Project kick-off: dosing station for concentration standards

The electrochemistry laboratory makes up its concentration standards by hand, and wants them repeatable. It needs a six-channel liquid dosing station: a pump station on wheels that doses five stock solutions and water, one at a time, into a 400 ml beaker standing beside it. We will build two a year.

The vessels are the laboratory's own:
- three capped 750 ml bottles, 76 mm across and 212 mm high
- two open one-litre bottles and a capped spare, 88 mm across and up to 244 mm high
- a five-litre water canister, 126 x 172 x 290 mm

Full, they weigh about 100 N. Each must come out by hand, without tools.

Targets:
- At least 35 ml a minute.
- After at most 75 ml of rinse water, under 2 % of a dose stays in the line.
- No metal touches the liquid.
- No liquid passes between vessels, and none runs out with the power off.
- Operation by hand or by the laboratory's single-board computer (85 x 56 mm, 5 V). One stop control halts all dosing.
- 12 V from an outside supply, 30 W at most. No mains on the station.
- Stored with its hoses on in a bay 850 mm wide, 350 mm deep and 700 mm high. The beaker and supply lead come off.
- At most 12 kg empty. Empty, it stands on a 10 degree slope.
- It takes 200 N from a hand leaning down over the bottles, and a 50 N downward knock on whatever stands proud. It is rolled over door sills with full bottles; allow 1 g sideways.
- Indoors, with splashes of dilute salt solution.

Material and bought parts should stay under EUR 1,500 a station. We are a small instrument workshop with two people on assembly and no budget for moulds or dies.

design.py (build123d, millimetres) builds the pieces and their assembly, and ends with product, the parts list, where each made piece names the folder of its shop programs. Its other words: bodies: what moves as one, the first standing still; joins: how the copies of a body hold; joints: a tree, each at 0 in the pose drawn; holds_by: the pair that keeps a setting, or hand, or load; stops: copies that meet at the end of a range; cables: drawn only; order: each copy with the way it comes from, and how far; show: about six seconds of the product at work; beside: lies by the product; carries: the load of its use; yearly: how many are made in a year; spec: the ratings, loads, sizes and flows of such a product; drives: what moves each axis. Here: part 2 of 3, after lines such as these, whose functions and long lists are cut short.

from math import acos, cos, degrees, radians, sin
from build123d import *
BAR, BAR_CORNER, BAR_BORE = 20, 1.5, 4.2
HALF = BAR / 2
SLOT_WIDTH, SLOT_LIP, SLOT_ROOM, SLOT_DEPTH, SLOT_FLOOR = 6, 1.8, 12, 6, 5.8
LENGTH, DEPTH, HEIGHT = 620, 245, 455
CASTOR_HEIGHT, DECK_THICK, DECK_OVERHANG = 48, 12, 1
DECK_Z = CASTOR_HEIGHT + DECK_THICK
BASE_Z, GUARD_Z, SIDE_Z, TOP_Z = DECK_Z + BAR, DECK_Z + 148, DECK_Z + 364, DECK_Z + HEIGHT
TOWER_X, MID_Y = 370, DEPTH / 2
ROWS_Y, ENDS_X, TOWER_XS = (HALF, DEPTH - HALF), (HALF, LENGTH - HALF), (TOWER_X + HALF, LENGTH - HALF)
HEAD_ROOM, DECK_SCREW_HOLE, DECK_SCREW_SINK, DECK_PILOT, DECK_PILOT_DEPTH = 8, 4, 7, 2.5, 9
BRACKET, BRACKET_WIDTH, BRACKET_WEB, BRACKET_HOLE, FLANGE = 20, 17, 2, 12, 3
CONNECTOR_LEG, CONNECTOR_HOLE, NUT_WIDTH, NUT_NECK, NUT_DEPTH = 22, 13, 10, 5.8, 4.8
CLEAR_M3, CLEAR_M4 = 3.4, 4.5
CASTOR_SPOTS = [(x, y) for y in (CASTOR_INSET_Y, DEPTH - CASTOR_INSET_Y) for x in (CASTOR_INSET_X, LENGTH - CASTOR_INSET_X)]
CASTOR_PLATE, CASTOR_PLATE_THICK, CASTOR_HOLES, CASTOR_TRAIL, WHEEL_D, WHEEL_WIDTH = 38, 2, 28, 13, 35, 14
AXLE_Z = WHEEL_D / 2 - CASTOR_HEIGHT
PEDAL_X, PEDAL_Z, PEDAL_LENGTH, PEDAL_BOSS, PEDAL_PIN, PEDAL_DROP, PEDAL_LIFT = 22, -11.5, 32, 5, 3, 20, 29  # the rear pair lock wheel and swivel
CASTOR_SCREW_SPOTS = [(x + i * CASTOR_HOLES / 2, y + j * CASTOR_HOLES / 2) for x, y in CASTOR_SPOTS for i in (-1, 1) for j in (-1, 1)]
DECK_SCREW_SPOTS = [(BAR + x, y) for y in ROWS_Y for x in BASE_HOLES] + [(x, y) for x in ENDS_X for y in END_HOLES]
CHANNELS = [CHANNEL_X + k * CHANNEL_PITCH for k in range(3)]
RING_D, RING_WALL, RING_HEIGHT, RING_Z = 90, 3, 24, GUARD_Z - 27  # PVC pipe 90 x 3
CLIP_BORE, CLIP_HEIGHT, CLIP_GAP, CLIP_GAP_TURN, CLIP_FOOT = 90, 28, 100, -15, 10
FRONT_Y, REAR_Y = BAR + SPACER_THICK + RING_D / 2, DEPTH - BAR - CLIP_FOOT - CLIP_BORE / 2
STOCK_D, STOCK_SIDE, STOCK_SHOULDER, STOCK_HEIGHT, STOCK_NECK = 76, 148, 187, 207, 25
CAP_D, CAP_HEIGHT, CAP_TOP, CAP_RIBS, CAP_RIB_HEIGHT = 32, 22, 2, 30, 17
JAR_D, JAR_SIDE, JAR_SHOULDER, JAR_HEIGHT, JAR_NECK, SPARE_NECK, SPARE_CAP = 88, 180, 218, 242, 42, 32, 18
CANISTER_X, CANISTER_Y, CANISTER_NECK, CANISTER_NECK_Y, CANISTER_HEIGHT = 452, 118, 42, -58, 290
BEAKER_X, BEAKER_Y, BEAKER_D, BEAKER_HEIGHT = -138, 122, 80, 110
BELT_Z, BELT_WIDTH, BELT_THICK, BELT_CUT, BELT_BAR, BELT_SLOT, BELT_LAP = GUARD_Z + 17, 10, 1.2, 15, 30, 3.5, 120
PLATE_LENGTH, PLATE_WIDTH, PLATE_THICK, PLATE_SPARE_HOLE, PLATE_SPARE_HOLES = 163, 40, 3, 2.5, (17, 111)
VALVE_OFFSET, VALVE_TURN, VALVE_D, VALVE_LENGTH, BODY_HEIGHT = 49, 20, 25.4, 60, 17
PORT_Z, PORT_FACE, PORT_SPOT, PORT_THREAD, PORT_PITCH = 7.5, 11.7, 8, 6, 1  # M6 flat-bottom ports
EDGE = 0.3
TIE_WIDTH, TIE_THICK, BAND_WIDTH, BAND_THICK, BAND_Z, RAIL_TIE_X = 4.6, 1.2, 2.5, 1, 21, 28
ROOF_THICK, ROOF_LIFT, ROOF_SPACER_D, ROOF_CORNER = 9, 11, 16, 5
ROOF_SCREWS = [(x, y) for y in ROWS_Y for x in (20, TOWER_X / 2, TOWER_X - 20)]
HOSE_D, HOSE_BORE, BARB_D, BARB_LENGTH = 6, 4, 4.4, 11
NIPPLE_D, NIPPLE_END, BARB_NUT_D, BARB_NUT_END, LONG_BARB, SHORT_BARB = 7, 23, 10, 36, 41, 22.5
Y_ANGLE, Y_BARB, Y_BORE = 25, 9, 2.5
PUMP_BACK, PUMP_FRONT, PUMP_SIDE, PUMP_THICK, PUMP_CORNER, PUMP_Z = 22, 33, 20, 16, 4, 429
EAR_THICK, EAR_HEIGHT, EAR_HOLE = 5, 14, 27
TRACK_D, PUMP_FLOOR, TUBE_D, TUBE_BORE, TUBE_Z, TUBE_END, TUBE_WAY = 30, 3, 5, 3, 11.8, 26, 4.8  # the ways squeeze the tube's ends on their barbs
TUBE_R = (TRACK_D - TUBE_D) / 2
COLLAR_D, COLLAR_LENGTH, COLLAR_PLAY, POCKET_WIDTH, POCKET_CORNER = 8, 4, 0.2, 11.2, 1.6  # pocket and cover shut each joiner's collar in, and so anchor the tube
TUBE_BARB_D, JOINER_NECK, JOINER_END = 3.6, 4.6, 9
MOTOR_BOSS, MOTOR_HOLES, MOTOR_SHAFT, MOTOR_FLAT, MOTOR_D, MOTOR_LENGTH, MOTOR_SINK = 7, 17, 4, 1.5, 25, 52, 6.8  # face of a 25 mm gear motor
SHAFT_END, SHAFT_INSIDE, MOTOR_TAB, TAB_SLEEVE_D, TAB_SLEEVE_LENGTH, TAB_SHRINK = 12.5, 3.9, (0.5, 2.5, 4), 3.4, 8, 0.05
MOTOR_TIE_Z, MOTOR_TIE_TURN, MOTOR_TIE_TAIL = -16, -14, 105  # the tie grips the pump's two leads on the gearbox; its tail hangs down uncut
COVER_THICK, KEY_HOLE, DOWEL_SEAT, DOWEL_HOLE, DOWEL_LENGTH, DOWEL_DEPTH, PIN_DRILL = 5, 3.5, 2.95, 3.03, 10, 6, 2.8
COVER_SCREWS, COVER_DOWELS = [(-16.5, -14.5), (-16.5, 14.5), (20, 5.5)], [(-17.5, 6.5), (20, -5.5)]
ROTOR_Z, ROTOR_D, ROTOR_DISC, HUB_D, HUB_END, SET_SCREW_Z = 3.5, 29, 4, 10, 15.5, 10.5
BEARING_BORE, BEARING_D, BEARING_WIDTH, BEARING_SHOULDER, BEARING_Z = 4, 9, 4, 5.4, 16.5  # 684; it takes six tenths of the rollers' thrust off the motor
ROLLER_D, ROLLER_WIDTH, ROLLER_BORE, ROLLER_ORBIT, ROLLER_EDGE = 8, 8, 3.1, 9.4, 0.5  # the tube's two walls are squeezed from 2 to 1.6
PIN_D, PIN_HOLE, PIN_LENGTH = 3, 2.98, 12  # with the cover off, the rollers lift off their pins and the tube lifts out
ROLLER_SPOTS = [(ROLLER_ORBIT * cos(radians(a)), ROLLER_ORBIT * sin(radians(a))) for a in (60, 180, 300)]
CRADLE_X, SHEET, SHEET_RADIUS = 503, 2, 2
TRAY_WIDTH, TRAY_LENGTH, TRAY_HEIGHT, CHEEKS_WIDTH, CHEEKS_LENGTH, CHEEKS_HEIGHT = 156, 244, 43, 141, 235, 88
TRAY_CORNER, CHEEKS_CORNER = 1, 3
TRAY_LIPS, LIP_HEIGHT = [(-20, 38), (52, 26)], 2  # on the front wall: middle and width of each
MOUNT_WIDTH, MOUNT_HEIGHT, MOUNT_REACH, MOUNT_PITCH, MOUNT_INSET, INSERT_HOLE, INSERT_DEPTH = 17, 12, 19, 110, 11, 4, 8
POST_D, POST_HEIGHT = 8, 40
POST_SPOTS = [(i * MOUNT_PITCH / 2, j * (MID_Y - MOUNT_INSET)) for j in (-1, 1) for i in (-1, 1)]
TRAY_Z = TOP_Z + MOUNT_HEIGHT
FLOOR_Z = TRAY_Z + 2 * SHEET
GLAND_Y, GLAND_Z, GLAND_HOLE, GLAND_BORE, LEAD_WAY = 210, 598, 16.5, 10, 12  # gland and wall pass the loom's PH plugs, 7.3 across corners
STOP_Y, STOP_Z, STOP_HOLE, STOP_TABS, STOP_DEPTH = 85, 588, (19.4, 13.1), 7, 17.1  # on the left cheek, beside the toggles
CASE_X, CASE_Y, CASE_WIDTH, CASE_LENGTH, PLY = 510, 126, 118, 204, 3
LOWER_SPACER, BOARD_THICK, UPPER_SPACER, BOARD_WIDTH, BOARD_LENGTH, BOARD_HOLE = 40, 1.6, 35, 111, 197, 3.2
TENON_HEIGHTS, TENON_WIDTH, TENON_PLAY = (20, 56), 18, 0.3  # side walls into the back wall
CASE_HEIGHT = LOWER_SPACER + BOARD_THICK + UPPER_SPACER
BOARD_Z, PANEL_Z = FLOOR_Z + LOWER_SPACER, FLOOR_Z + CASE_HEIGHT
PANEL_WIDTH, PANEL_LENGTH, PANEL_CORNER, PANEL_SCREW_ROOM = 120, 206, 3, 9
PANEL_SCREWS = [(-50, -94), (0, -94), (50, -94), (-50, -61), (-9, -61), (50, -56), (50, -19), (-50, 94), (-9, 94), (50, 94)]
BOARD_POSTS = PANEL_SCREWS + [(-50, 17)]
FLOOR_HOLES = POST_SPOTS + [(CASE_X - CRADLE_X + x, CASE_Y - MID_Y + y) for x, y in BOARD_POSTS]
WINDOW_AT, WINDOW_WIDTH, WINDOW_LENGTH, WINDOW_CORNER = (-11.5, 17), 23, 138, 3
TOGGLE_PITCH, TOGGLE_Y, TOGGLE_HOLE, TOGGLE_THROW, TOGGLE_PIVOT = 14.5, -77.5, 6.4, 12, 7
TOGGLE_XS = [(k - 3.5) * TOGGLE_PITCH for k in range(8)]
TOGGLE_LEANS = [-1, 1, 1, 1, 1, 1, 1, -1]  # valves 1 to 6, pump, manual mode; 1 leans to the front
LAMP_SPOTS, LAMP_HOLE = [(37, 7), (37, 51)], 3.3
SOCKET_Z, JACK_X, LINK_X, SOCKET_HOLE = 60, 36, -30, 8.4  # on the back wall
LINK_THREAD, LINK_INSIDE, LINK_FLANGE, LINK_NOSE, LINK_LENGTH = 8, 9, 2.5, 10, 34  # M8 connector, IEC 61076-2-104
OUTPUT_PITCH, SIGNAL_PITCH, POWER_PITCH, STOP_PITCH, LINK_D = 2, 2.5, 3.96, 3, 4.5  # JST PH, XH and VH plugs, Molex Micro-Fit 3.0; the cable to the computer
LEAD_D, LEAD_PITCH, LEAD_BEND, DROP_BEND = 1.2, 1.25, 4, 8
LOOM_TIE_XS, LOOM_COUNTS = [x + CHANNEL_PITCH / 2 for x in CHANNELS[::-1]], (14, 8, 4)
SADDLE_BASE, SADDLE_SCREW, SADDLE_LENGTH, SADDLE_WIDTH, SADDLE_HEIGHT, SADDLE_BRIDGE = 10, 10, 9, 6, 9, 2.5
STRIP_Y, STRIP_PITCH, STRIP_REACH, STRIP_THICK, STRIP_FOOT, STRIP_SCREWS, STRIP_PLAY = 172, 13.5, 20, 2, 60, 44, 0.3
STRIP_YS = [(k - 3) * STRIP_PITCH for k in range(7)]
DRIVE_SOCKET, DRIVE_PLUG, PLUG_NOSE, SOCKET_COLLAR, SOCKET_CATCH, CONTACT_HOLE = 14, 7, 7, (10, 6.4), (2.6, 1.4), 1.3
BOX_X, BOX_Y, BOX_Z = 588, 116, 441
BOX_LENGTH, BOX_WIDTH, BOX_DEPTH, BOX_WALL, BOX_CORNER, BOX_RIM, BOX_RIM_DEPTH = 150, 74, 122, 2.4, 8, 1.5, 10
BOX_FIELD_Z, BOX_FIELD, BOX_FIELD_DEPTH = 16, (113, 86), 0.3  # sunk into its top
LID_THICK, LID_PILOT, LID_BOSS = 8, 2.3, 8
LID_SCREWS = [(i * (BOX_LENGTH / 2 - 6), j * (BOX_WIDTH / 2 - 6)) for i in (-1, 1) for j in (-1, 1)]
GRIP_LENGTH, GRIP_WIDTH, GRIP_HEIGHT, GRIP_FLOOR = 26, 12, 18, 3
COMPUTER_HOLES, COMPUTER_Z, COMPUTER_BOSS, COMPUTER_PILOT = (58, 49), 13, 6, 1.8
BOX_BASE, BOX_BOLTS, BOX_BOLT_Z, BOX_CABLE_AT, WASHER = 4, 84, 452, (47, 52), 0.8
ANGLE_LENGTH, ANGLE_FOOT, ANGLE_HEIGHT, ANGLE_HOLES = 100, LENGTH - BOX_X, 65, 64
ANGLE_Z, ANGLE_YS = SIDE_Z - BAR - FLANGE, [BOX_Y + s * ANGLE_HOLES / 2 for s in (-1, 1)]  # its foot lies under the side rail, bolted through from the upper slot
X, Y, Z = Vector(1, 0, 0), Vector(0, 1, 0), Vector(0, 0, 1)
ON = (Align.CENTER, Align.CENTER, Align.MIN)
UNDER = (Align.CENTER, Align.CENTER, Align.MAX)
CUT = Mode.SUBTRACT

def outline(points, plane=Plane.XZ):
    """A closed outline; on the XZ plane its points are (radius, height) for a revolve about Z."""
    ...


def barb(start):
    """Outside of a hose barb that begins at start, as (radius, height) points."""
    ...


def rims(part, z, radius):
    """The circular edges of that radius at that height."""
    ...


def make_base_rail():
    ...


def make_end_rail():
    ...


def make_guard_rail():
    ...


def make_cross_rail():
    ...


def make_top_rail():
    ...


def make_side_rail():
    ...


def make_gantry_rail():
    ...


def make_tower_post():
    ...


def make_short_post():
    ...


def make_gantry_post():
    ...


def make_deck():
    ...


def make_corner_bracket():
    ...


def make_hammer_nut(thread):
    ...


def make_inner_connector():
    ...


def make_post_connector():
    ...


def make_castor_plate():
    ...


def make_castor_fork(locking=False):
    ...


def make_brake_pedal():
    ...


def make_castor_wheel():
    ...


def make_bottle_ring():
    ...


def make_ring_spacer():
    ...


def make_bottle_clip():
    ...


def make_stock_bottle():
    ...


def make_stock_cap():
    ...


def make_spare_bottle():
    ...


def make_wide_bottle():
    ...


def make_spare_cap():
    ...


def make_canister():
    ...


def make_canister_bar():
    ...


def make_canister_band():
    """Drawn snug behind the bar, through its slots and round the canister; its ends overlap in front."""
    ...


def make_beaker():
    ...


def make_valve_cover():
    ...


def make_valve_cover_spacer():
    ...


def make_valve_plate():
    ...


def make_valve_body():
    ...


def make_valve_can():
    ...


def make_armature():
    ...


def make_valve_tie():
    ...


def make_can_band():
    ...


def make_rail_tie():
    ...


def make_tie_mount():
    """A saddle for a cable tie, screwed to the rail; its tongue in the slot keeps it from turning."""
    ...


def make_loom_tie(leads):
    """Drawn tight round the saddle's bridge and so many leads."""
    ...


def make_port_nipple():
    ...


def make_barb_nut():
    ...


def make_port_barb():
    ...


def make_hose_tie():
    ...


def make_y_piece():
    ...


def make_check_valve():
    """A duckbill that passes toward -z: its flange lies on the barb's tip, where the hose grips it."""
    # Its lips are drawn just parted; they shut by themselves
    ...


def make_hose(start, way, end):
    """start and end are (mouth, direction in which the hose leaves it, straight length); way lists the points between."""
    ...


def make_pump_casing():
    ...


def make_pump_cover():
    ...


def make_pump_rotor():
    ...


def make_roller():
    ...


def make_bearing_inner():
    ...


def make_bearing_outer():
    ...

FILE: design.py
def make_pump_tube():
    # Drawn round all along; the rollers flatten it
    with BuildPart() as tube:
        with BuildLine() as path:
            Line((TUBE_END, TUBE_R), (0, TUBE_R))
            CenterArc((0, 0), TUBE_R, 90, 180)
            Line((0, -TUBE_R), (TUBE_END, -TUBE_R))
        with BuildSketch(Plane((TUBE_END, TUBE_R, 0), z_dir=X)):
            Circle(TUBE_D / 2)
            Circle(TUBE_BORE / 2, mode=CUT)
        sweep(path=path.wire())
    return tube.part


def make_tube_joiner():
    tube_barbs = [corner for z in (-8, -4.5) for corner in ((TUBE_BORE / 2 - 0.1, z), (TUBE_BARB_D / 2, z + 3), (TUBE_BORE / 2, z + 3))]
    with BuildPart() as joiner:
        revolve(outline([(1, -8), *tube_barbs, (TUBE_BORE / 2, 0), (COLLAR_D / 2, 0), (COLLAR_D / 2, COLLAR_LENGTH), (JOINER_NECK / 2, COLLAR_LENGTH), (JOINER_NECK / 2, JOINER_END - 1.5),
                         (COLLAR_D / 2, JOINER_END - 1.5), (COLLAR_D / 2, JOINER_END), *barb(JOINER_END), (1, JOINER_END + BARB_LENGTH)]), Axis.Z)
    return joiner.part


def make_gear_motor():
    r = MOTOR_D / 2
    with BuildPart() as motor:
        revolve(outline([(0, -4), (MOTOR_SHAFT / 2 + 0.02, -4), (MOTOR_SHAFT / 2 + 0.02, 2.5), (MOTOR_BOSS / 2 - 0.03, 2.5), (MOTOR_BOSS / 2 - 0.03, 0), (r, 0), (r, -21), (r - 0.3, -21),
                         (r - 0.3, -MOTOR_LENGTH), (3.2, -MOTOR_LENGTH), (3.2, -MOTOR_LENGTH - 1.5), (0, -MOTOR_LENGTH - 1.5)]), Axis.Z)
        with GridLocations(0, MOTOR_HOLES, 1, 2):
            Cylinder(1.5, 5, align=UNDER, mode=CUT)
        with Locations((0, 0, -MOTOR_LENGTH)), GridLocations(MOTOR_HOLES, 0, 2, 1):
            Box(*MOTOR_TAB, align=UNDER)
    return motor.part


def make_motor_shaft():
    with BuildPart() as shaft:
        with Locations((0, 0, SHAFT_END)):
            Cylinder(MOTOR_SHAFT / 2 - 0.01, SHAFT_END + SHAFT_INSIDE, align=UNDER)
        chamfer(shaft.edges().sort_by(Axis.Z)[-1], EDGE)
        with Locations((MOTOR_FLAT, 0, 4)):
            Box(2, MOTOR_SHAFT, 10, align=(Align.MIN, Align.CENTER, Align.MIN), mode=CUT)
    return shaft.part


def make_motor_sleeve():
    with BuildPart() as sleeve:
        Cylinder(MOTOR_D / 2 + 0.3, 24, align=ON)
        Hole(MOTOR_D / 2 - 0.3)
    return sleeve.part


def make_tab_sleeve():
    with BuildPart() as sleeve:
        Cylinder(TAB_SLEEVE_D / 2, TAB_SLEEVE_LENGTH, align=UNDER)
        Hole(LEAD_PITCH / 2)
        Box(MOTOR_TAB[0] - TAB_SHRINK, MOTOR_TAB[1] - TAB_SHRINK, MOTOR_TAB[2], align=UNDER, mode=CUT)
    return sleeve.part


def make_motor_tie():
    """Drawn tight round the gearbox and the pair of leads that lies on it."""
    r = MOTOR_D / 2
    corner = Vector(LEAD_PITCH, r + LEAD_PITCH)
    touch = (corner.normalized() * r).rotate(Axis.Z, -degrees(acos(r / corner.length)))
    with BuildPart() as tie:
        with BuildSketch():
            with BuildLine():
                Polyline(touch, corner, (-corner.X, corner.Y), (-touch.X, touch.Y))
                ThreePointArc((-touch.X, touch.Y), (0, -r), touch)
            inner = make_face()
            offset(amount=BAND_THICK)
            add(inner, mode=CUT)
        extrude(amount=BAND_WIDTH / 2, both=True)
        with Locations((0, -r - EDGE)):
            Box(4.5, 4, 4.5, align=(Align.CENTER, Align.MAX, Align.CENTER))
            Box(BAND_THICK, MOTOR_TIE_TAIL, BAND_WIDTH, align=(Align.CENTER, Align.MAX, Align.CENTER))
    return tie.part


# ---------------------------------------------------------------- cradle and control case

def channel(width, height, plane):
    """A folded U of that outside size, open upward."""
    with BuildSketch(plane) as section:
        RectangleRounded(width, 2 * height, SHEET_RADIUS + SHEET, align=(Align.CENTER, Align.MIN))
        with Locations((0, SHEET)):
            RectangleRounded(width - 2 * SHEET, 2 * height, SHEET_RADIUS, align=(Align.CENTER, Align.MIN), mode=CUT)
        Rectangle(2 * width, height, align=(Align.CENTER, Align.MIN), mode=Mode.INTERSECT)
    return section.sketch


def make_cradle_tray():
    with BuildPart() as tray:
        extrude(channel(TRAY_LENGTH, TRAY_HEIGHT, Plane.YZ), TRAY_WIDTH / 2, both=True)
        fillet(tray.edges().filter_by(Axis.Y).group_by(Axis.Z)[-1], TRAY_CORNER)
        for x, width in TRAY_LIPS:
            with Locations((x, (SHEET - TRAY_LENGTH) / 2, TRAY_HEIGHT)):
                Box(width, SHEET, LIP_HEIGHT, align=ON)
        with Locations(*FLOOR_HOLES):
            Hole(CLEAR_M3 / 2)
    return tray.part


def make_cradle_cheeks():
    with BuildPart() as cheeks:
        extrude(channel(CHEEKS_WIDTH, CHEEKS_HEIGHT, Plane.XZ), CHEEKS_LENGTH / 2, both=True)
        fillet(cheeks.edges().filter_by(Axis.X).group_by(Axis.Z)[-1], CHEEKS_CORNER)
        with Locations(*FLOOR_HOLES):
            Hole(CLEAR_M3 / 2)
        with Locations(Location((-CHEEKS_WIDTH / 2, GLAND_Y - MID_Y, GLAND_Z - TRAY_Z - SHEET), (0, 90, 0))):
            Cylinder(GLAND_HOLE / 2, SHEET, align=ON, mode=CUT)
        with Locations((-CHEEKS_WIDTH / 2, STOP_Y - MID_Y, STOP_Z - TRAY_Z - SHEET)):
            Box(2 * SHEET, *STOP_HOLE, mode=CUT)
    return cheeks.part


def make_cradle_clip():
    with BuildPart() as clip:
        with BuildSketch(Plane.XZ):
            Rectangle(MOUNT_WIDTH, MOUNT_HEIGHT, align=(Align.CENTER, Align.MIN))
            Rectangle(MOUNT_WIDTH, HALF, align=(Align.CENTER, Align.MAX))
            with Locations((0, -HALF)):
                Circle(MOUNT_WIDTH / 2)
                Circle(CLEAR_M4 / 2, mode=CUT)
        extrude(amount=FLANGE)
        Box(MOUNT_WIDTH, MOUNT_REACH, MOUNT_HEIGHT, align=(Align.CENTER, Align.MIN, Align.MIN))
        with Locations((0, -FLANGE, 3)), GridLocations(3.5, 0, 3, 1):
            Box(1.5, 1.6, 14, mode=CUT)
        with Locations((0, MOUNT_INSET, MOUNT_HEIGHT)):
            Cylinder(INSERT_HOLE / 2, INSERT_DEPTH, align=UNDER, mode=CUT)
    return clip.part


def make_cradle_post():
    with BuildPart() as post:
        Cylinder(POST_D / 2, POST_HEIGHT, align=ON)
        chamfer(post.edges().filter_by(GeomType.CIRCLE), EDGE)
        Hole(CLEAR_M3 / 2)
    return post.part


def make_case_front():
    with BuildPart() as wall:
        Box(CASE_WIDTH, CASE_HEIGHT, PLY, align=(Align.CENTER, Align.MIN, Align.MIN))
    return wall.part


def make_case_back():
    with BuildPart() as wall:
        Box(CASE_WIDTH, CASE_HEIGHT, PLY, align=(Align.CENTER, Align.MIN, Align.MIN))
        with Locations((JACK_X, SOCKET_Z), (LINK_X, SOCKET_Z)):
            Hole(SOCKET_HOLE / 2)
        with Locations(*[(s * CASE_WIDTH / 2, height) for s in (1, -1) for height in TENON_HEIGHTS]):
            Box(2 * PLY, TENON_WIDTH + TENON_PLAY, 2 * PLY, mode=CUT)
    return wall.part


def side_wall():
    with BuildSketch() as side:
        Rectangle(CASE_LENGTH - 2 * PLY, CASE_HEIGHT, align=(Align.CENTER, Align.MIN))
        with Locations(*[(CASE_LENGTH / 2 - PLY, height) for height in TENON_HEIGHTS]):
            Rectangle(2 * PLY, TENON_WIDTH)
    return side.sketch


def make_case_right():
    with BuildPart() as wall:
        extrude(side_wall(), PLY)
    return wall.part


def make_case_left():
    with BuildPart() as wall:
        extrude(side_wall(), PLY)
        with Locations((GLAND_Y - CASE_Y, GLAND_Z - FLOOR_Z), (STOP_Y - CASE_Y, STOP_Z - FLOOR_Z)):
            Hole(LEAD_WAY / 2)
    return wall.part


def panel_blank(screw_hole):
    with BuildSketch() as blank:
        Rectangle(PANEL_WIDTH, PANEL_LENGTH)
        chamfer(blank.vertices(), PANEL_CORNER)
        for spots, d in ((PANEL_SCREWS, screw_hole), ([(x, TOGGLE_Y) for x in TOGGLE_XS], TOGGLE_HOLE), (LAMP_SPOTS, LAMP_HOLE)):
            with Locations(*spots):
                Circle(d / 2, mode=CUT)
    return blank.sketch


def make_window_panel():
    with BuildPart() as panel:
        extrude(panel_blank(CLEAR_M3), PLY)
    return panel.part


def make_face_panel():
    with BuildPart() as panel:
        extrude(panel_blank(PANEL_SCREW_ROOM), PLY)
        with BuildSketch() as window:
            with Locations(WINDOW_AT):
                Rectangle(WINDOW_WIDTH, WINDOW_LENGTH)
            chamfer(window.vertices(), WINDOW_CORNER)
        extrude(amount=PLY, mode=CUT)
    return panel.part


def make_control_board():
    with BuildPart() as board:
        Box(BOARD_WIDTH, BOARD_LENGTH, BOARD_THICK, align=ON)
        with Locations(*BOARD_POSTS):
            Hole(BOARD_HOLE / 2)
    return board.part


def make_board_spacer(length, stud):
    with BuildPart() as spacer:
        with BuildSketch():
            RegularPolygon(2.75, 6, major_radius=False)
        extrude(amount=length)
        with Locations((0, 0, length)):
            Cylinder(1.5, 10, align=UNDER, mode=CUT)
        Cylinder(1.5, stud or 10, align=UNDER if stud else ON, mode=Mode.ADD if stud else CUT)
    return spacer.part


def make_toggle_body():
    with BuildPart() as body:
        Box(8, 13, 10, align=UNDER)
        Cylinder(3, 9.5, align=ON)
        with Locations((0, 0, TOGGLE_PIVOT)):
            Sphere(2.05, mode=CUT)
            Cone(1.24, 1.77, 2.5, align=ON, mode=CUT)
        with Locations((0, 0, -10)), GridLocations(0, 4.7, 1, 2):
            Box(2, 0.8, 4, align=UNDER)
    return body.part


def make_toggle_lever():
    with BuildPart() as lever:
        Sphere(2)
        Cylinder(1.2, 12, align=ON)
    return lever.part


def make_toggle_cap():
    with BuildPart() as cap:
        with Locations((0, 0, 4.8)):
            Cone(2.4, 1.9, 11.2, align=ON)
        fillet(cap.edges().sort_by(Axis.Z)[-1], 1.6)
        Cylinder(1.1, 12, align=ON, mode=CUT)
    return cap.part


def make_toggle_nut():
    with BuildPart() as nut:
        revolve(outline([(3, 0), (6.8, 0), (6.8, 2), (6, 3), (4.6, 3.2), (4.2, 5), (3, 5)]), Axis.Z)
    return nut.part


def make_lamp():
    with BuildPart() as lamp:
        Cylinder(1.5, 5.2, align=ON)
        fillet(lamp.edges().sort_by(Axis.Z)[-1], 1.4)
        Cylinder(1.9, 1, align=ON)
        with GridLocations(SIGNAL_PITCH, 0, 2, 1):
            Box(0.5, 0.5, 4, align=UNDER)
    return lamp.part


def make_stop_switch():
    with BuildPart() as switch:
        Box(19, 12.7, 11, align=UNDER)
        Box(21, 15, 2, align=ON)
        extrude(outline([(-8.3, 2), (8.3, 2), (8.3, 5.1), (-8.3, 3.1)]), 5, both=True)
        with Locations((0, 0, -11)), GridLocations(STOP_TABS, 0, 2, 1):
            Box(0.8, 4.8, STOP_DEPTH - 11, align=UNDER)
    return switch.part


def make_supply_jack():
    with BuildPart() as jack:
        revolve(outline([(2.8, 2), (5, 2), (5, 0), (4, 0), (4, -8), (3.25, -8), (3.25, -13), (0, -13), (0, -8), (2.8, -8)]), Axis.Z)
    return jack.part


def make_supply_plug():
    with BuildPart() as plug:
        revolve(outline([(0, -7.5), (2.8, -7.5), (2.8, 2), (5, 2), (5, 18), (3.2, 26), (0, 26)]), Axis.Z)
    return plug.part


def make_gland(thread, flats, length, bore):
    with BuildPart() as gland:
        Cylinder(thread / 2, 8, align=UNDER)
        Cylinder(thread / 2, length, align=ON)
        for z0, z1 in ((0, 3.5), (5.5, length - 5)):
            with BuildSketch(Plane.XY.offset(z0)):
                RegularPolygon(flats / 2, 6, major_radius=False)
            extrude(amount=z1 - z0)
        with Locations((0, 0, length - 5)):
            Cylinder(flats / 2 - EDGE, 5, align=ON)
        fillet(rims(gland, length, flats / 2 - EDGE), 4)
        Hole(bore / 2)
    return gland.part


def make_link_socket():
    with BuildPart() as socket:
        with BuildSketch():
            RegularPolygon(5.5, 6, major_radius=False)
        extrude(amount=LINK_FLANGE)
        Cylinder(LINK_THREAD / 2, LINK_INSIDE, align=UNDER)
        Cylinder(LINK_THREAD / 2, LINK_NOSE, align=ON)
    return socket.part


def make_link_plug():
    # Its four pins and their key lie inside the coupling nut
    start = LINK_FLANGE + 1
    with BuildPart() as plug:
        revolve(outline([(0, LINK_NOSE), (LINK_THREAD / 2, LINK_NOSE), (LINK_THREAD / 2, start), (5, start), (5, 13), (4.2, 13), (4.2, 14), (4.8, 14), (4.8, 26), (3, LINK_LENGTH), (0, LINK_LENGTH)]), Axis.Z)
    return plug.part


def make_socket_strip():
    with BuildPart() as strip:
        with BuildSketch(), Locations((STRIP_REACH, 0)):
            RectangleRounded(BAR, 7 * STRIP_PITCH + 4, 2)
        extrude(amount=STRIP_THICK)
        with BuildSketch(), Locations((2, 0)):
            RectangleRounded(BAR, STRIP_FOOT, 2)
        extrude(amount=FLANGE)
        with GridLocations(0, STRIP_SCREWS, 1, 2):
            Hole(CLEAR_M4 / 2)
        with BuildSketch(), Locations(*[(STRIP_REACH, y) for y in STRIP_YS]):
            Rectangle(*[size + STRIP_PLAY for size in SOCKET_COLLAR[::-1]])
            with Locations((SOCKET_COLLAR[1] / 2, 0)):
                Rectangle(2 * SOCKET_CATCH[1] + STRIP_PLAY, SOCKET_CATCH[0] + STRIP_PLAY)
        extrude(amount=STRIP_THICK, mode=CUT)
    return strip.part


def make_drive_socket():
    width, depth = SOCKET_COLLAR
    with BuildPart() as socket:
        Box(8, depth, DRIVE_SOCKET, align=ON)
        with Locations((0, 0, PLUG_NOSE + 0.5)):
            Box(width, depth, STRIP_THICK, align=ON)
        with Locations((0, 0, PLUG_NOSE + STRIP_THICK)):
            Box(width + 2, depth, 1, align=ON)
        for s in (1, -1):
            extrude(outline([(s * x, z) for x, z in ((3.5, 0), (4.3, 0), (5.6, PLUG_NOSE - 0.1), (5, PLUG_NOSE - 0.1), (4, 1.5), (3.5, 1.5))]), 1.5, both=True)  # spring wing
        Box(5.9, 4.3, PLUG_NOSE, align=ON, mode=CUT)
        with Locations((0, -2.15)):
            Box(1.2, 1.2, PLUG_NOSE, align=ON, mode=CUT)  # keyway
        with Locations((0, (depth + SOCKET_CATCH[1]) / 2, 2)):
            Box(*SOCKET_CATCH, 2, align=ON)
        with Locations((0, 0, DRIVE_SOCKET)), GridLocations(SIGNAL_PITCH, 0, 2, 1):
            Hole(CONTACT_HOLE / 2, DRIVE_SOCKET)
    return socket.part


def make_drive_plug():
    with BuildPart() as plug:
        Box(7, 5.4, DRIVE_PLUG, align=UNDER)
        Box(5.8, 4.2, PLUG_NOSE, align=ON)
        with Locations((0, -2.1)):
            Box(1, 1, PLUG_NOSE, align=ON)  # key
        extrude(outline([(2.5, -3), (2.5, -1.5), (4.7, -1.5), (4.7, 4.05), (4, 4.05), (4.7, 6), (5.5, 6), (5.5, -6), (4.7, -6), (4.7, -3)], Plane.YZ), 1.5, both=True)  # latch
        with GridLocations(SIGNAL_PITCH, 0, 2, 1):
            Hole(CONTACT_HOLE / 2)
    return plug.part


# ---------------------------------------------------------------- computer box

def make_computer_box():
    with BuildPart() as box:
        with BuildSketch():
            RectangleRounded(BOX_LENGTH, BOX_WIDTH, BOX_CORNER)
        extrude(amount=BOX_DEPTH)
        chamfer(box.edges().group_by(Axis.Z)[0], 1.5)
        with BuildSketch(Plane.XY.offset(BOX_DEPTH - BOX_RIM_DEPTH)):
            RectangleRounded(BOX_LENGTH + 2 * BOX_RIM, BOX_WIDTH + 2 * BOX_RIM, BOX_CORNER + BOX_RIM)
        rim = extrude(amount=BOX_RIM_DEPTH)
        chamfer(rim.edges().group_by(Axis.Z)[0], BOX_RIM - 0.1)
        with BuildSketch(Plane.XZ.offset(BOX_WIDTH / 2)), Locations((0, BOX_FIELD_Z)):
            RectangleRounded(*BOX_FIELD, 2, align=(Align.CENTER, Align.MIN))
        extrude(amount=-BOX_FIELD_DEPTH, mode=CUT)
        with BuildSketch(Plane.XY.offset(BOX_BASE)):
            RectangleRounded(BOX_LENGTH - 2 * BOX_WALL, BOX_WIDTH - 2 * BOX_WALL, BOX_CORNER - BOX_WALL)
            with Locations(*LID_SCREWS):
                Circle(LID_BOSS / 2, mode=CUT)
        extrude(amount=BOX_DEPTH, mode=CUT)
        with Locations(*[(x, y, BOX_DEPTH) for x, y in LID_SCREWS]):
            Hole(LID_PILOT / 2, 14)
        with GridLocations(*COMPUTER_HOLES, 2, 2):
            Cylinder(COMPUTER_BOSS / 2, COMPUTER_Z, align=ON)
        with Locations((0, 0, COMPUTER_Z)), GridLocations(*COMPUTER_HOLES, 2, 2):
            Hole(COMPUTER_PILOT / 2, 7)
        with Locations((0, BOX_Z - BOX_BOLT_Z)), GridLocations(BOX_BOLTS, 0, 2, 1):
            Cylinder(CLEAR_M4 / 2, BOX_BASE, align=ON, mode=CUT)
        with Locations(Location((BOX_CABLE_AT[0], BOX_WIDTH / 2, BOX_CABLE_AT[1]), (90, 0, 0))):
            Cylinder(SOCKET_HOLE / 2, BOX_WALL, align=ON, mode=CUT)
    return box.part


def make_box_lid():
    with BuildPart() as lid:
        with BuildSketch():
            RectangleRounded(BOX_LENGTH + 2 * BOX_RIM, BOX_WIDTH + 2 * BOX_RIM, BOX_CORNER + BOX_RIM)
        extrude(amount=LID_THICK)
        with Locations(*LID_SCREWS):
            Hole(CLEAR_M3 / 2)
    return lid.part


def make_lid_grip():
    with BuildPart() as grip:
        with Locations(((GRIP_LENGTH - GRIP_WIDTH) / 2, 0)):
            Box(GRIP_LENGTH, GRIP_WIDTH, GRIP_HEIGHT, align=ON)
        fillet(grip.edges().filter_by(Axis.Z), 1.5)
        with Locations((0, 0, GRIP_HEIGHT)):
            CounterBoreHole(CLEAR_M3 / 2, HEAD_ROOM / 2, GRIP_HEIGHT - GRIP_FLOOR)
    return grip.part


def make_box_angle():
    with BuildPart() as angle:
        with BuildSketch(Plane.XZ):
            RectangleRounded(2 * ANGLE_FOOT, 2 * ANGLE_HEIGHT, 2 * FLANGE, align=Align.MIN)
            with Locations((FLANGE, FLANGE)):
                RectangleRounded(2 * ANGLE_FOOT, 2 * ANGLE_HEIGHT, FLANGE, align=Align.MIN, mode=CUT)
            Rectangle(ANGLE_FOOT, ANGLE_HEIGHT, align=Align.MIN, mode=Mode.INTERSECT)
        extrude(amount=ANGLE_LENGTH / 2, both=True)
        with Locations((LENGTH - HALF - BOX_X, 0)), GridLocations(0, ANGLE_HOLES, 1, 2):
            Hole(CLEAR_M4 / 2)
        with Locations(Plane.YZ), Locations((0, BOX_BOLT_Z - ANGLE_Z)), GridLocations(BOX_BOLTS, 0, 2, 1):
            Hole(CLEAR_M4 / 2)
    return angle.part


def make_computer():
    with BuildPart() as computer:
        with BuildSketch():
            with Locations((10, 0)):
                RectangleRounded(85, 56, 3)
            with GridLocations(*COMPUTER_HOLES, 2, 2):
                Circle(1.35, mode=CUT)
        extrude(amount=BOARD_THICK)
        for at, size in (((43, -18), (20, 16, 13)), ((44, 0), (17, 13, 15)), ((47, 17), (10, 12, 8)), ((0, 0), (15, 15, 6)), ((0, -24), (50, 5, 8))):
            with Locations((*at, BOARD_THICK)):
                Box(*size, align=ON)
    return computer.part


# ---------------------------------------------------------------- standard fasteners

def make_screw(d, length, head_d, head_height, dome=0, key=0, point=0):
    """A screw that bears on z = 0; dome rounds its head, key is its hexagon (else a cross recess), point the length of a tapping tip."""
    tip = [(0.1 * d, -length), (d / 2, point - length)] if point else [(0.38 * d, -length), (d / 2, 0.12 * d - length)]
    with BuildPart() as screw:
        with BuildSketch(Plane.XZ):
            with BuildLine():
                Polyline((head_d / 2 - dome, head_height), (0, head_height), (0, -length), *tip, (d / 2, 0), (head_d / 2, 0), (head_d / 2, 0.2 * head_height if dome else head_height))
                if dome:
                    SagittaArc((head_d / 2, 0.2 * head_height), (head_d / 2 - dome, head_height), -0.12 * dome)
            make_face()
        revolve(axis=Axis.Z)
        extrude(recess(d, key, head_height), -0.55 * head_height, mode=CUT)
    return screw.part


def make_sunk_screw(d, length, head_d, key=0, point=0):
    tip = [(0.04 * d, -length), (d / 2, point - length)] if point else [(0.4 * d, -length), (d / 2, 0.1 * d - length)]
    with BuildPart() as screw:
        revolve(outline([(0, 0), (0, -length), *tip, (d / 2, (d - head_d) / 2), (head_d / 2, 0)]), Axis.Z)
        extrude(recess(d, key, 0), -0.4 * d, mode=CUT)
    return screw.part


def make_set_screw(d, length, key):
    with BuildPart() as screw:
        revolve(outline([(0, 0), (0, -length), (0.38 * d, -length), (d / 2, 0.12 * d - length), (d / 2, 0)]), Axis.Z)
        extrude(recess(d, key, 0), -0.39 * length, mode=CUT)
    return screw.part


def recess(d, key, z):
    with BuildSketch(Plane.XY.offset(z)) as drive:
        if key:
            RegularPolygon(key / 2, 6, major_radius=False)
        else:
            Rectangle(0.9 * d, 0.22 * d)
            Rectangle(0.22 * d, 0.9 * d)
    return drive.sketch


def make_nut(d, flats, height):
    with BuildPart() as nut:
        with BuildSketch():
            RegularPolygon(flats / 2, 6, major_radius=False)
            Circle(d / 2, mode=CUT)
        extrude(amount=height)
    return nut.part


def make_box_washer():
    with BuildPart() as washer:
        Cylinder(4.5, WASHER, align=ON)
        Hole(2.15)
    return washer.part


def make_insert():
    with BuildPart() as insert:
        Cylinder(INSERT_HOLE / 2, 6, align=UNDER)
        Hole(1.5)
    return insert.part


def make_pin(length):
    with BuildPart() as pin:
        Cylinder(PIN_D / 2, length, align=ON)
        chamfer(pin.edges().filter_by(GeomType.CIRCLE), EDGE)
    return pin.part


# ---------------------------------------------------------------- where things stand

def seat(at, out, along):
    return Location(Plane(Vector(at), x_dir=along, z_dir=out))


def point(place, *at):
    return (place * Pos(*at)).position


def way(place, direction=Z):
    return point(place, *direction) - place.position


def corner_seats(corners, reach):
    return [place for at, u, v in corners for place in (seat(Vector(at) + u * reach, v, u), seat(Vector(at) + v * reach, u, v))]


ALONG_Y, UPRIGHT, OVER = Rot(0, 0, 90), Rot(0, -90, 0), Rot(180, 0, 0)
LEFT, RIGHT = ENDS_X
UNDER_TOP, UNDER_GUARD, IN_TOWER, IN_RIGHT, IN_BACK = TOP_Z - BAR, GUARD_Z - BAR, TOWER_X + BAR, LENGTH - BAR, DEPTH - BAR

# Inside corners of the frame: the corner, and the ways in which its two legs run
INWARD = ((BAR, Y), (IN_BACK, -Y))
BRACKETS = [
    *[((x, y, BASE_Z), X, Z) for x in (BAR, IN_TOWER) for y in ROWS_Y], ((RIGHT, IN_BACK, BASE_Z), -Y, Z),
    *[((TOWER_X, y, UNDER_GUARD), -X, -Z) for y in ROWS_Y],
    *[((x, y, UNDER_TOP), u, -Z) for x, u in ((IN_TOWER, X), (IN_RIGHT, -X)) for y in ROWS_Y],
    *[((x, BAR, TOP_Z - HALF), u, Y) for x, u in ((IN_TOWER, X), (IN_RIGHT, -X))],
    *[((x, IN_BACK, UNDER_TOP), -Y, -Z) for x in TOWER_XS],
    ((LEFT, MID_Y - HALF, GUARD_Z), -Y, Z), ((TOWER_X, MID_Y + HALF, TOP_Z - HALF), -X, Y),
    *[((RIGHT, y, SIDE_Z - BAR), u, -Z) for y, u in INWARD],  # with the connectors in the side rail's upper slot, these take the computer box's twist as a couple
    *[((LEFT, y, GUARD_Z), u, Z) for y, u in INWARD], *[((x, y, UNDER_TOP), u, -Z) for x, u in ((BAR, X), (TOWER_X, -X)) for y in ROWS_Y]]  # posts and rails under the valve cover
CONNECTORS = [
    *[((x, y, DECK_Z + HALF), u, v) for x, v in ((BAR, X), (IN_RIGHT, -X)) for y, u in INWARD], ((RIGHT, BAR, BASE_Z), Y, Z),
    *[((RIGHT, y, SIDE_Z), Z, v) for y, v in INWARD],
    *[((LEFT, y, UNDER_GUARD), u, -Z) for y, u in INWARD], *[((BAR, y, GUARD_Z - HALF), u, X) for y, u in INWARD], ((BAR, MID_Y, UNDER_TOP), X, -Z)]
POST_CONNECTORS = [((IN_RIGHT, y, BASE_Z), -X, Z) for y in ROWS_Y]
CONNECTOR_SEATS = corner_seats(CONNECTORS + POST_CONNECTORS, CONNECTOR_HOLE)

PUMP = Location((BAR + PUMP_BACK, MID_Y + PUMP_THICK / 2, PUMP_Z), (90, 0, 0))
MOTOR_TIE = PUMP * Location((0, 0, MOTOR_TIE_Z), (0, 0, MOTOR_TIE_TURN))
MOTOR_TABS = [PUMP * Pos(s * MOTOR_HOLES / 2, 0, -MOTOR_LENGTH) for s in (-1, 1)]
TIE_MOUNTS = [seat((x, MID_Y, UNDER_TOP), -Z, X) for x in LOOM_TIE_XS]
BOX = seat((BOX_X, BOX_Y, BOX_Z), -X, Y)
CASE = Pos(CASE_X, CASE_Y)
CRADLE = Pos(CRADLE_X, MID_Y)
CLIPS = [Pos(CRADLE_X + x, MID_Y, TOP_Z) * Rot(0, 0, 180 * (y > 0)) * Pos(0, -MID_Y) for x, y in POST_SPOTS]
BACK_WALL = seat((CASE_X, CASE_Y + CASE_LENGTH / 2, FLOOR_Z + SOCKET_Z), Y, X)
GLAND = seat((CRADLE_X - CHEEKS_WIDTH / 2, GLAND_Y, GLAND_Z), -X, Y)
STOP = seat((CRADLE_X - CHEEKS_WIDTH / 2, STOP_Y, STOP_Z), -X, Y)
STRIP = seat((TOWER_XS[0], STRIP_Y, UNDER_TOP), -Z, X)
LINK_SOCKETS = [BACK_WALL * Pos(LINK_X), BOX * seat((BOX_CABLE_AT[0], BOX_WIDTH / 2, BOX_CABLE_AT[1]), Y, X)]
BOX_SEATS = [seat((BOX_X, BOX_Y + s * BOX_BOLTS / 2, BOX_BOLT_Z), -X, Y) for s in (-1, 1)]
ANGLE_SEATS = [seat((RIGHT, y, ANGLE_Z), -Z, Y) for y in ANGLE_YS]
WASHER_SEATS = [*[place * Pos(0, 0, BOX_BASE) for place in BOX_SEATS], *ANGLE_SEATS]
TOGGLES = [CASE * Pos(x, TOGGLE_Y, PANEL_Z) for x in TOGGLE_XS]
LEVERS = [place * Location((0, 0, TOGGLE_PIVOT), (lean * TOGGLE_THROW, 0, 0)) for place, lean in zip(TOGGLES, TOGGLE_LEANS)]
CASTORS = [Location((x, y, CASTOR_HEIGHT), (0, 0, turn)) for (x, y), turn in zip(CASTOR_SPOTS, (90, 0, 90, 90))]
WHEELS = [place * Location((CASTOR_TRAIL, 0, AXLE_Z), (90, 0, 0)) for place in CASTORS]
PEDALS = [place * Location((PEDAL_X, 0, PEDAL_Z), (0, PEDAL_DROP, 0)) for place in CASTORS[2:]]

# Faces of the frame on which a screw goes into a hammer nut: brackets, cradle clips, socket strip, tie mounts, canister bar, pump
SLOT_SEATS = [*corner_seats(BRACKETS, BRACKET_HOLE), *[clip * seat((0, 0, -HALF), -Y, X) for clip in CLIPS],
              *[STRIP * Location((0, s * STRIP_SCREWS / 2, 0), (0, 0, 90)) for s in (1, -1)], *[place * Pos(-SADDLE_SCREW) for place in TIE_MOUNTS],
              *[seat((TOWER_X, y, BELT_Z), -X, Z) for y in ROWS_Y],
              *[seat((BAR, MID_Y, PUMP_Z + s * EAR_HOLE), X, Z) for s in (1, -1)]]
PLATE_SEATS = [seat((x, MID_Y, TOP_Z), Z, X) for x in CHANNELS]
ROOF_SEATS = [seat((x, y, TOP_Z), Z, X) for x, y in ROOF_SCREWS]
HOLDER_SEATS = [seat((x, y, GUARD_Z - HALF), out, X) for y, out in ((SLOT_DEPTH, -Y), (DEPTH - SLOT_DEPTH, Y)) for x in CHANNELS]

# Valves 1 to 6, from right to left, the front one of each plate first; each has its inlet on the right
VALVE_SPOTS = [(x, MID_Y + side * VALVE_OFFSET, side) for x in CHANNELS[::-1] for side in (-1, 1)]
VALVES = [Pos(x, y, TOP_Z) * Rot(0, 0, side * VALVE_TURN) * OVER for x, y, side in VALVE_SPOTS]
PORTS = {(k, name): valve * seat((0, 0, PORT_Z), out, Y) for k, valve in enumerate(VALVES, 1) for name, out in (("in", X), ("out", -X))}
NUT_PORTS = [(2, "in"), (2, "out"), (3, "in"), (3, "out"), (4, "in"), (5, "in"), (6, "in")]
BARB_PORTS = [key for key in PORTS if key not in NUT_PORTS]
JOINERS = [PUMP * seat((TUBE_END, s * TUBE_R, TUBE_Z), X, Y) for s in (1, -1)]
TIED_PORTS = NUT_PORTS + [(5, "out")]
# Valves 2 to 6 branch, one after another, into the one line from valve 1, so that its water sweeps every hose that two liquids share
Y_PIECES = [Location(at, (0, 0, swing)) * seat((0, 0, 0), Y, X) * Rot(0, 0, -rise) * Rot(roll, 0, 0) for at, swing, rise, roll in (
    ((178, 111, 479), 8, 10, 90), ((104, 99, 484), 0, 12, 0), ((54, 103, 466), 16, 36, 100), ((18, 97, 432), 0, 75, 0), ((46, 102, 364), 0, 120, 60))]
# A duckbill shuts each stock's hose at its Y-piece: 0.08 ml stay open to the line, nothing sinks out of the hose, and nothing runs back into a bottle
BRANCH_TURNS = (Y_ANGLE, -Y_ANGLE, Y_ANGLE, -Y_ANGLE, Y_ANGLE)
CHECK_VALVES = [place * Rot(0, 0, turn) * seat((Y_BARB + BARB_LENGTH, 0, 0), X, Y) for place, turn in zip(Y_PIECES, BRANCH_TURNS)]
COUPLINGS = [seat(point(STRIP, STRIP_REACH, -y, STRIP_THICK + PLUG_NOSE), Z, -Y) for y in STRIP_YS]  # valves 1 to 6, pump


def barb_root(key):
    return PORTS[key] * Pos(0, 0, LONG_BARB if key in NUT_PORTS else SHORT_BARB)


def port_mouth(*key):
    return barb_root(key).position, way(PORTS[key]), BARB_LENGTH + 1


def y_mouth(k, turn):
    out = X.rotate(Axis.Z, turn)
    return point(Y_PIECES[k - 1], *(out * Y_BARB)), way(Y_PIECES[k - 1], out), BARB_LENGTH + 1


def branch_mouth(k):
    return y_mouth(k, BRANCH_TURNS[k - 1])


def line_mouth(k):
    return y_mouth(k, -BRANCH_TURNS[k - 1])


def pump_mouth(k):
    return point(JOINERS[k], 0, 0, JOINER_END), way(JOINERS[k]), BARB_LENGTH + 1


def dip(x, y, top):
    return Vector(x, y, DECK_Z + 8), Z, top - 8

STEM, CAPPED = 180, STOCK_SHOULDER + CAP_HEIGHT + 5
HOSES = {
    "Suction hose 1": (port_mouth(1, "in"), [(351, 57, 497), (390, 58, 437), (418, 59, 392), (449, 62, 336)], dip(CANISTER_X + 8, CANISTER_Y - 45, 190)),
    "Suction hose 2": (port_mouth(2, "in"), [(366, 194, 495), (374, 191, 462), (392, 172, 385), (392, 150, 346), (377, 130, 329), (349, 105, 319), (316, 84, 313)], dip(CHANNELS[2], FRONT_Y, CAPPED + 8)),
    "Suction hose 3": (port_mouth(3, "in"), [(263, 49, 502), (277, 45, 482), (275, 44, 458), (260, 42, 422), (231, 42, 366), (190, 42, 298), (160, 44, 261), (138, 47, 250), (124, 52, 264), (134, 58, 288), (160, 65, 308), (184, 72, 305)], dip(CHANNELS[1], FRONT_Y, CAPPED)),
    "Suction hose 4": (port_mouth(4, "in"), [(258, 194, 500), (262, 194, 478), (251, 192, 428), (226, 183, 352), (205, 174, 298)], dip(CHANNELS[1], REAR_Y, 150)),
    "Suction hose 5": (port_mouth(5, "in"), [(150, 50, 499), (153, 44, 474), (142, 40, 436), (124, 40, 389), (94, 42, 339), (49, 45, 289), (-7, 48, 248), (-50, 52, 234), (-66, 56, 254), (-44, 60, 290), (1, 64, 316), (42, 68, 321), (74, 73, 305)], dip(CHANNELS[0], FRONT_Y, CAPPED)),
    "Suction hose 6": (port_mouth(6, "in"), [(152, 194, 501), (161, 195, 478), (157, 194, 440), (142, 189, 388), (118, 180, 338), (99, 174, 298)], dip(CHANNELS[0], REAR_Y, 150)),
    "Outlet hose 1": (port_mouth(1, "out"), [(250, 94, 501), (224, 101, 488)], line_mouth(1)),
    "Outlet hose 2": (port_mouth(2, "out"), [(235, 146, 501), (217, 135, 487)], branch_mouth(1)),
    "Outlet hose 3": (port_mouth(3, "out"), [], branch_mouth(2)),
    "Outlet hose 4": (port_mouth(4, "out"), [(143, 152, 501), (115, 144, 486)], branch_mouth(3)),
    "Outlet hose 5": (port_mouth(5, "out"), [(37, 91, 502), (19, 96, 480)], branch_mouth(4)),
    "Outlet hose 6": (port_mouth(6, "out"), [(37, 155, 503), (20, 151, 484), (13, 149, 445), (15, 147, 415), (27, 138, 401), (35, 122, 396)], branch_mouth(5)),
    "Link hose 1": (y_mouth(1, STEM), [], line_mouth(2)),
    "Link hose 2": (y_mouth(2, STEM), [], line_mouth(3)),
    "Link hose 3": (y_mouth(3, STEM), [], line_mouth(4)),
    "Link hose 4": (y_mouth(4, STEM), [(16, 95, 394)], line_mouth(5)),
    "Pump inlet hose": (y_mouth(5, STEM), [(76, 104, 318), (104, 108, 302), (136, 112, 308), (161, 116, 335), (166, 119, 370), (148, 119, 408), (120, 119, 433)], pump_mouth(0)),
    "Delivery hose": (pump_mouth(1), [(104, 115, 407), (104, 102, 376), (84, 90, 331), (44, 85, 268), (-8, 85, 214), (-50, 94, 170), (-82, 106, 139), (-108, 116, 122)], (Vector(BEAKER_X + 18, BEAKER_Y, 86), Z, 12)),
}


if __name__ == "__main__":
    base_rail, end_rail, guard_rail, cross_rail, top_rail = make_base_rail(), make_end_rail(), make_guard_rail(), make_cross_rail(), make_top_rail()
    tower_post, short_post, corner_bracket, inner_connector = make_tower_post(), make_short_post(), make_corner_bracket(), make_inner_connector()
    gantry_post, gantry_rail, valve_cover_spacer = make_gantry_post(), make_gantry_rail(), make_valve_cover_spacer()
    castor_plate, castor_fork, castor_wheel = make_castor_plate(), make_castor_fork(), make_castor_wheel()
    locking_plate, locking_fork, locking_wheel, brake_pedal = make_castor_plate(), make_castor_fork(locking=True), make_castor_wheel(), make_brake_pedal()
    bottle_ring, ring_spacer, bottle_clip = make_bottle_ring(), make_ring_spacer(), make_bottle_clip()
    stock_bottle, stock_cap, wide_bottle = make_stock_bottle(), make_stock_cap(), make_wide_bottle()
    valve_plate, valve_body, valve_can, armature = make_valve_plate(), make_valve_body(), make_valve_can(), make_armature()
    valve_tie, can_band, hose_tie = make_valve_tie(), make_can_band(), make_hose_tie()
    port_nipple, barb_nut, port_barb, y_piece, tube_joiner = make_port_nipple(), make_barb_nut(), make_port_barb(), make_y_piece(), make_tube_joiner()
    roller, roller_pin, cradle_clip, cradle_post, insert, lamp = make_roller(), make_pin(PIN_LENGTH), make_cradle_clip(), make_cradle_post(), make_insert(), make_lamp()
    lower_spacer, upper_spacer = make_board_spacer(LOWER_SPACER, 0), make_board_spacer(UPPER_SPACER, 8)
    toggle_body, toggle_lever, toggle_cap, toggle_nut = make_toggle_body(), make_toggle_lever(), make_toggle_cap(), make_toggle_nut()
    hammer_nut, plate_nut, box_nut, connector_screw = make_hammer_nut(4), make_hammer_nut(3), make_nut(4, 7, 3.2), make_set_screw(4, 5, 2)
    slot_screw, pump_screw, box_screw, valve_cover_screw = (make_screw(4, length, 7.6, 2.2, 2, 2.5) for length in (8, 10, 12, 25))
    plate_screw, spacer_screw = (make_screw(3, length, 5.7, 1.65, 1.5, 2) for length in (8, 10))
    post_screw, motor_screw = make_screw(3, 50, 5.6, 2.4, 1.1), make_sunk_screw(3, 6, 6.7, 2)
    deck_screw, castor_screw = make_sunk_screw(3.5, 22, 7, point=4.2), make_sunk_screw(3.5, 10, 7, point=4.2)
    holder_screw, cover_dowel, post_connector = make_screw(3.9, 22, 7.4, 3.2, 1.2, point=3.1), make_pin(DOWEL_LENGTH), make_post_connector()
    lid_screw, computer_screw = make_screw(2.9, 19, 5.5, 2.4, 1, point=2.3), make_screw(2.2, 6.5, 4.2, 1.8, 0.8, point=1.8)
    box_washer, link_socket, link_plug, socket_nut = make_box_washer(), make_link_socket(), make_link_plug(), make_nut(8, 13, 4)
    drive_socket, drive_plug, angle_screw = make_drive_socket(), make_drive_plug(), make_screw(4, 25, 7, 4, key=3)
    check_valve, tie_mount, tab_sleeve = make_check_valve(), make_tie_mount(), make_tab_sleeve()
    hoses = {name: make_hose(*route) for name, route in HOSES.items()}

    assembly = Compound(children=[
        Pos(0, 0, CASTOR_HEIGHT) * make_deck(),  # Deck-1
        *[place * castor_plate for place in CASTORS[:2]],  # Castor plate
        *[place * castor_fork for place in CASTORS[:2]],  # Castor fork
        *[place * castor_wheel for place in WHEELS[:2]],  # Castor wheel
        *[place * locking_plate for place in CASTORS[2:]],  # Locking castor plate
        *[place * locking_fork for place in CASTORS[2:]],  # Locking castor fork
        *[place * locking_wheel for place in WHEELS[2:]],  # Locking castor wheel
        *[place * brake_pedal for place in PEDALS],  # Locking castor pedal
        *[Pos(x, y, CASTOR_HEIGHT - CASTOR_PLATE_THICK) * OVER * castor_screw for x, y in CASTOR_SCREW_SPOTS],  # Castor screw
        *[Pos(BAR, y, DECK_Z + HALF) * base_rail for y in ROWS_Y],  # Base rail
        *[Pos(x, 0, DECK_Z + HALF) * ALONG_Y * end_rail for x in ENDS_X],  # End rail
        *[Pos(x, y, BASE_Z - SLOT_DEPTH) * deck_screw for x, y in DECK_SCREW_SPOTS],  # Deck screw
        *[Pos(x, y, BASE_Z) * UPRIGHT * tower_post for x in TOWER_XS for y in ROWS_Y],  # Tower post
        *[Pos(LEFT, y, BASE_Z) * UPRIGHT * short_post for y in ROWS_Y],  # Short post
        *[Pos(BAR, y, GUARD_Z - HALF) * Rot(turn, 0, 0) * guard_rail for y, turn in zip(ROWS_Y, (90, -90))],  # Guard rail
        *[Pos(x, 0, z - HALF) * ALONG_Y * cross_rail for x, z in ((LEFT, GUARD_Z), *[(x, TOP_Z) for x in TOWER_XS])],  # Cross rail
        *[Pos(IN_TOWER, y, TOP_Z - HALF) * top_rail for y in ROWS_Y],  # Top rail
        Pos(RIGHT, BAR, SIDE_Z - HALF) * ALONG_Y * make_side_rail(),  # Side rail-1
        *[Pos(LEFT, y, GUARD_Z) * UPRIGHT * gantry_post for y in (MID_Y, *ROWS_Y)],  # Gantry post
        *[Pos(0, y, TOP_Z - HALF) * gantry_rail for y in (MID_Y, *ROWS_Y)],  # Gantry rail
        *[seat(at, v, u) * corner_bracket for at, u, v in BRACKETS],  # Corner bracket
        *[seat(at, v, u) * inner_connector for at, u, v in CONNECTORS],  # Inner connector
        *[seat(at, v, u) * post_connector for at, u, v in POST_CONNECTORS],  # Post connector
        *[place * Pos(0, 0, 5 - SLOT_DEPTH) * connector_screw for place in CONNECTOR_SEATS],  # Connector screw
        *[place * hammer_nut for place in (*SLOT_SEATS, *ROOF_SEATS)],  # Hammer nut
        *[place * Pos(0, 0, FLANGE) * slot_screw for place in SLOT_SEATS[:-2]],  # Slot screw
        *[Pos(x, BAR, GUARD_Z - HALF) * ring_spacer for x in CHANNELS],  # Ring spacer
        *[Pos(x, FRONT_Y, RING_Z) * bottle_ring for x in CHANNELS],  # Bottle ring
        *[Pos(x, REAR_Y, GUARD_Z - CLIP_HEIGHT) * bottle_clip for x in CHANNELS],  # Bottle clip
        *[place * holder_screw for place in HOLDER_SEATS],  # Holder screw
        *[Pos(x, FRONT_Y, DECK_Z) * stock_bottle for x in CHANNELS],  # Stock bottle
        *[Pos(x, FRONT_Y, DECK_Z + STOCK_SHOULDER) * stock_cap for x in CHANNELS],  # Stock cap
        *[Pos(x, REAR_Y, DECK_Z) * wide_bottle for x in CHANNELS[:2]],  # Wide bottle
        Pos(CHANNELS[2], REAR_Y, DECK_Z) * make_spare_bottle(),  # Spare bottle-1
        Pos(CHANNELS[2], REAR_Y, DECK_Z + JAR_HEIGHT - SPARE_CAP) * make_spare_cap(),  # Spare cap-1
        Pos(CANISTER_X, CANISTER_Y, DECK_Z) * make_canister(),  # Canister-1
        seat((TOWER_X, MID_Y, BELT_Z), -X, Y) * make_canister_bar(),  # Canister bar-1
        Pos(0, 0, BELT_Z) * make_canister_band(),  # Canister band-1
        Location((BEAKER_X, BEAKER_Y, 0), (0, 0, -35)) * make_beaker(),  # Beaker-1
        *[place * valve_plate for place in PLATE_SEATS],  # Valve plate
        *[place * plate_nut for place in PLATE_SEATS],  # Plate nut
        *[place * Pos(0, 0, PLATE_THICK) * plate_screw for place in PLATE_SEATS],  # Plate screw
        *[place * valve_cover_spacer for place in ROOF_SEATS],  # Valve cover spacer
        Pos(0, 0, TOP_Z + ROOF_LIFT) * make_valve_cover(),  # Valve cover-1
        *[place * Pos(0, 0, ROOF_LIFT + ROOF_THICK) * valve_cover_screw for place in ROOF_SEATS],  # Valve cover screw
        *[place * valve_body for place in VALVES],  # Valve body
        *[place * valve_can for place in VALVES],  # Valve can
        *[place * armature for place in VALVES],  # Armature
        *[Pos(x, y, TOP_Z) * valve_tie for x, y, _ in VALVE_SPOTS],  # Valve tie
        *[Pos(x, y, TOP_Z - BAND_Z) * can_band for x, y, _ in VALVE_SPOTS],  # Can band
        Pos(RAIL_TIE_X, MID_Y, TOP_Z - HALF) * make_rail_tie(),  # Rail tie-1
        *[place * tie_mount for place in TIE_MOUNTS],  # Tie mount
        TIE_MOUNTS[0] * make_loom_tie(LOOM_COUNTS[0]),  # Loom tie 1-1
        TIE_MOUNTS[1] * make_loom_tie(LOOM_COUNTS[1]),  # Loom tie 2-1
        TIE_MOUNTS[2] * make_loom_tie(LOOM_COUNTS[2]),  # Loom tie 3-1
        *[PORTS[key] * port_nipple for key in NUT_PORTS],  # Port nipple
        *[PORTS[key] * barb_nut for key in NUT_PORTS],  # Barb nut
        *[root * Pos(0, 0, 4) * hose_tie for root in (*map(barb_root, TIED_PORTS), *[place * Pos(0, 0, JOINER_END) for place in JOINERS])],  # Hose tie
        *[PORTS[key] * port_barb for key in BARB_PORTS],  # Port barb
        *[place * y_piece for place in Y_PIECES],  # Y piece
        *[place * check_valve for place in CHECK_VALVES],  # Check valve
        Pos() * hoses["Suction hose 1"],  # Suction hose 1-1
        Pos() * hoses["Suction hose 2"],  # Suction hose 2-1
        Pos() * hoses["Suction hose 3"],  # Suction hose 3-1
        Pos() * hoses["Suction hose 4"],  # Suction hose 4-1
        Pos() * hoses["Suction hose 5"],  # Suction hose 5-1
        Pos() * hoses["Suction hose 6"],  # Suction hose 6-1
        Pos() * hoses["Outlet hose 1"],  # Outlet hose 1-1
        Pos() * hoses["Outlet hose 2"],  # Outlet hose 2-1
        Pos() * hoses["Outlet hose 3"],  # Outlet hose 3-1
        Pos() * hoses["Outlet hose 4"],  # Outlet hose 4-1
        Pos() * hoses["Outlet hose 5"],  # Outlet hose 5-1
        Pos() * hoses["Outlet hose 6"],  # Outlet hose 6-1
        Pos() * hoses["Link hose 1"],  # Link hose 1-1
        Pos() * hoses["Link hose 2"],  # Link hose 2-1
        Pos() * hoses["Link hose 3"],  # Link hose 3-1
        Pos() * hoses["Link hose 4"],  # Link hose 4-1
        Pos() * hoses["Pump inlet hose"],  # Pump inlet hose-1
        Pos() * hoses["Delivery hose"],  # Delivery hose-1
        PUMP * make_pump_casing(),  # Pump casing-1
        PUMP * Pos(0, 0, PUMP_THICK) * make_pump_cover(),  # Pump cover-1
        *[PUMP * Pos(x, y, PUMP_THICK - DOWEL_DEPTH) * cover_dowel for x, y in COVER_DOWELS],  # Cover dowel
        *[PUMP * Pos(x, y, PUMP_THICK) * insert for x, y in COVER_SCREWS],  # Cover insert
        *[PUMP * Pos(x, y, PUMP_THICK + COVER_THICK) * spacer_screw for x, y in COVER_SCREWS],  # Cover screw
        PUMP * make_gear_motor(),  # Gear motor-1
        PUMP * make_motor_shaft(),  # Motor shaft-1
        PUMP * Pos(0, 0, -MOTOR_LENGTH) * make_motor_sleeve(),  # Motor sleeve-1
        *[place * tab_sleeve for place in MOTOR_TABS],  # Tab sleeve
        MOTOR_TIE * make_motor_tie(),  # Motor tie-1
        *[PUMP * Pos(0, s * MOTOR_HOLES / 2, PUMP_FLOOR - 0.05) * motor_screw for s in (1, -1)],  # Motor screw
        PUMP * make_pump_rotor(),  # Pump rotor-1
        PUMP * seat((MOTOR_FLAT + 3, 0, SET_SCREW_Z), X, Y) * make_set_screw(2.5, 3, 1.3),  # Rotor screw-1
        *[PUMP * Pos(x, y, ROTOR_Z) * roller_pin for x, y in ROLLER_SPOTS],  # Roller pin
        *[PUMP * Pos(x, y, TUBE_Z - ROLLER_WIDTH / 2) * roller for x, y in ROLLER_SPOTS],  # Roller
        PUMP * Pos(0, 0, BEARING_Z) * make_bearing_inner(),  # Bearing inner ring-1
        PUMP * Pos(0, 0, BEARING_Z) * make_bearing_outer(),  # Bearing outer ring-1
        PUMP * Pos(0, 0, TUBE_Z) * make_pump_tube(),  # Pump tube-1
        *[place * tube_joiner for place in JOINERS],  # Tube joiner
        *[place * Pos(0, 0, EAR_THICK) * pump_screw for place in SLOT_SEATS[-2:]],  # Pump screw
        Pos(BOX_X, BOX_Y, ANGLE_Z) * make_box_angle(),  # Box angle-1
        *[Pos(RIGHT, y, SIDE_Z - SLOT_DEPTH) * angle_screw for y in ANGLE_YS],  # Angle screw
        BOX * make_computer_box(),  # Computer box-1
        *[place * Pos(0, 0, -FLANGE) * OVER * box_screw for place in BOX_SEATS],  # Box screw
        *[place * box_washer for place in WASHER_SEATS],  # Box washer
        *[place * Pos(0, 0, WASHER) * box_nut for place in WASHER_SEATS],  # Box nut
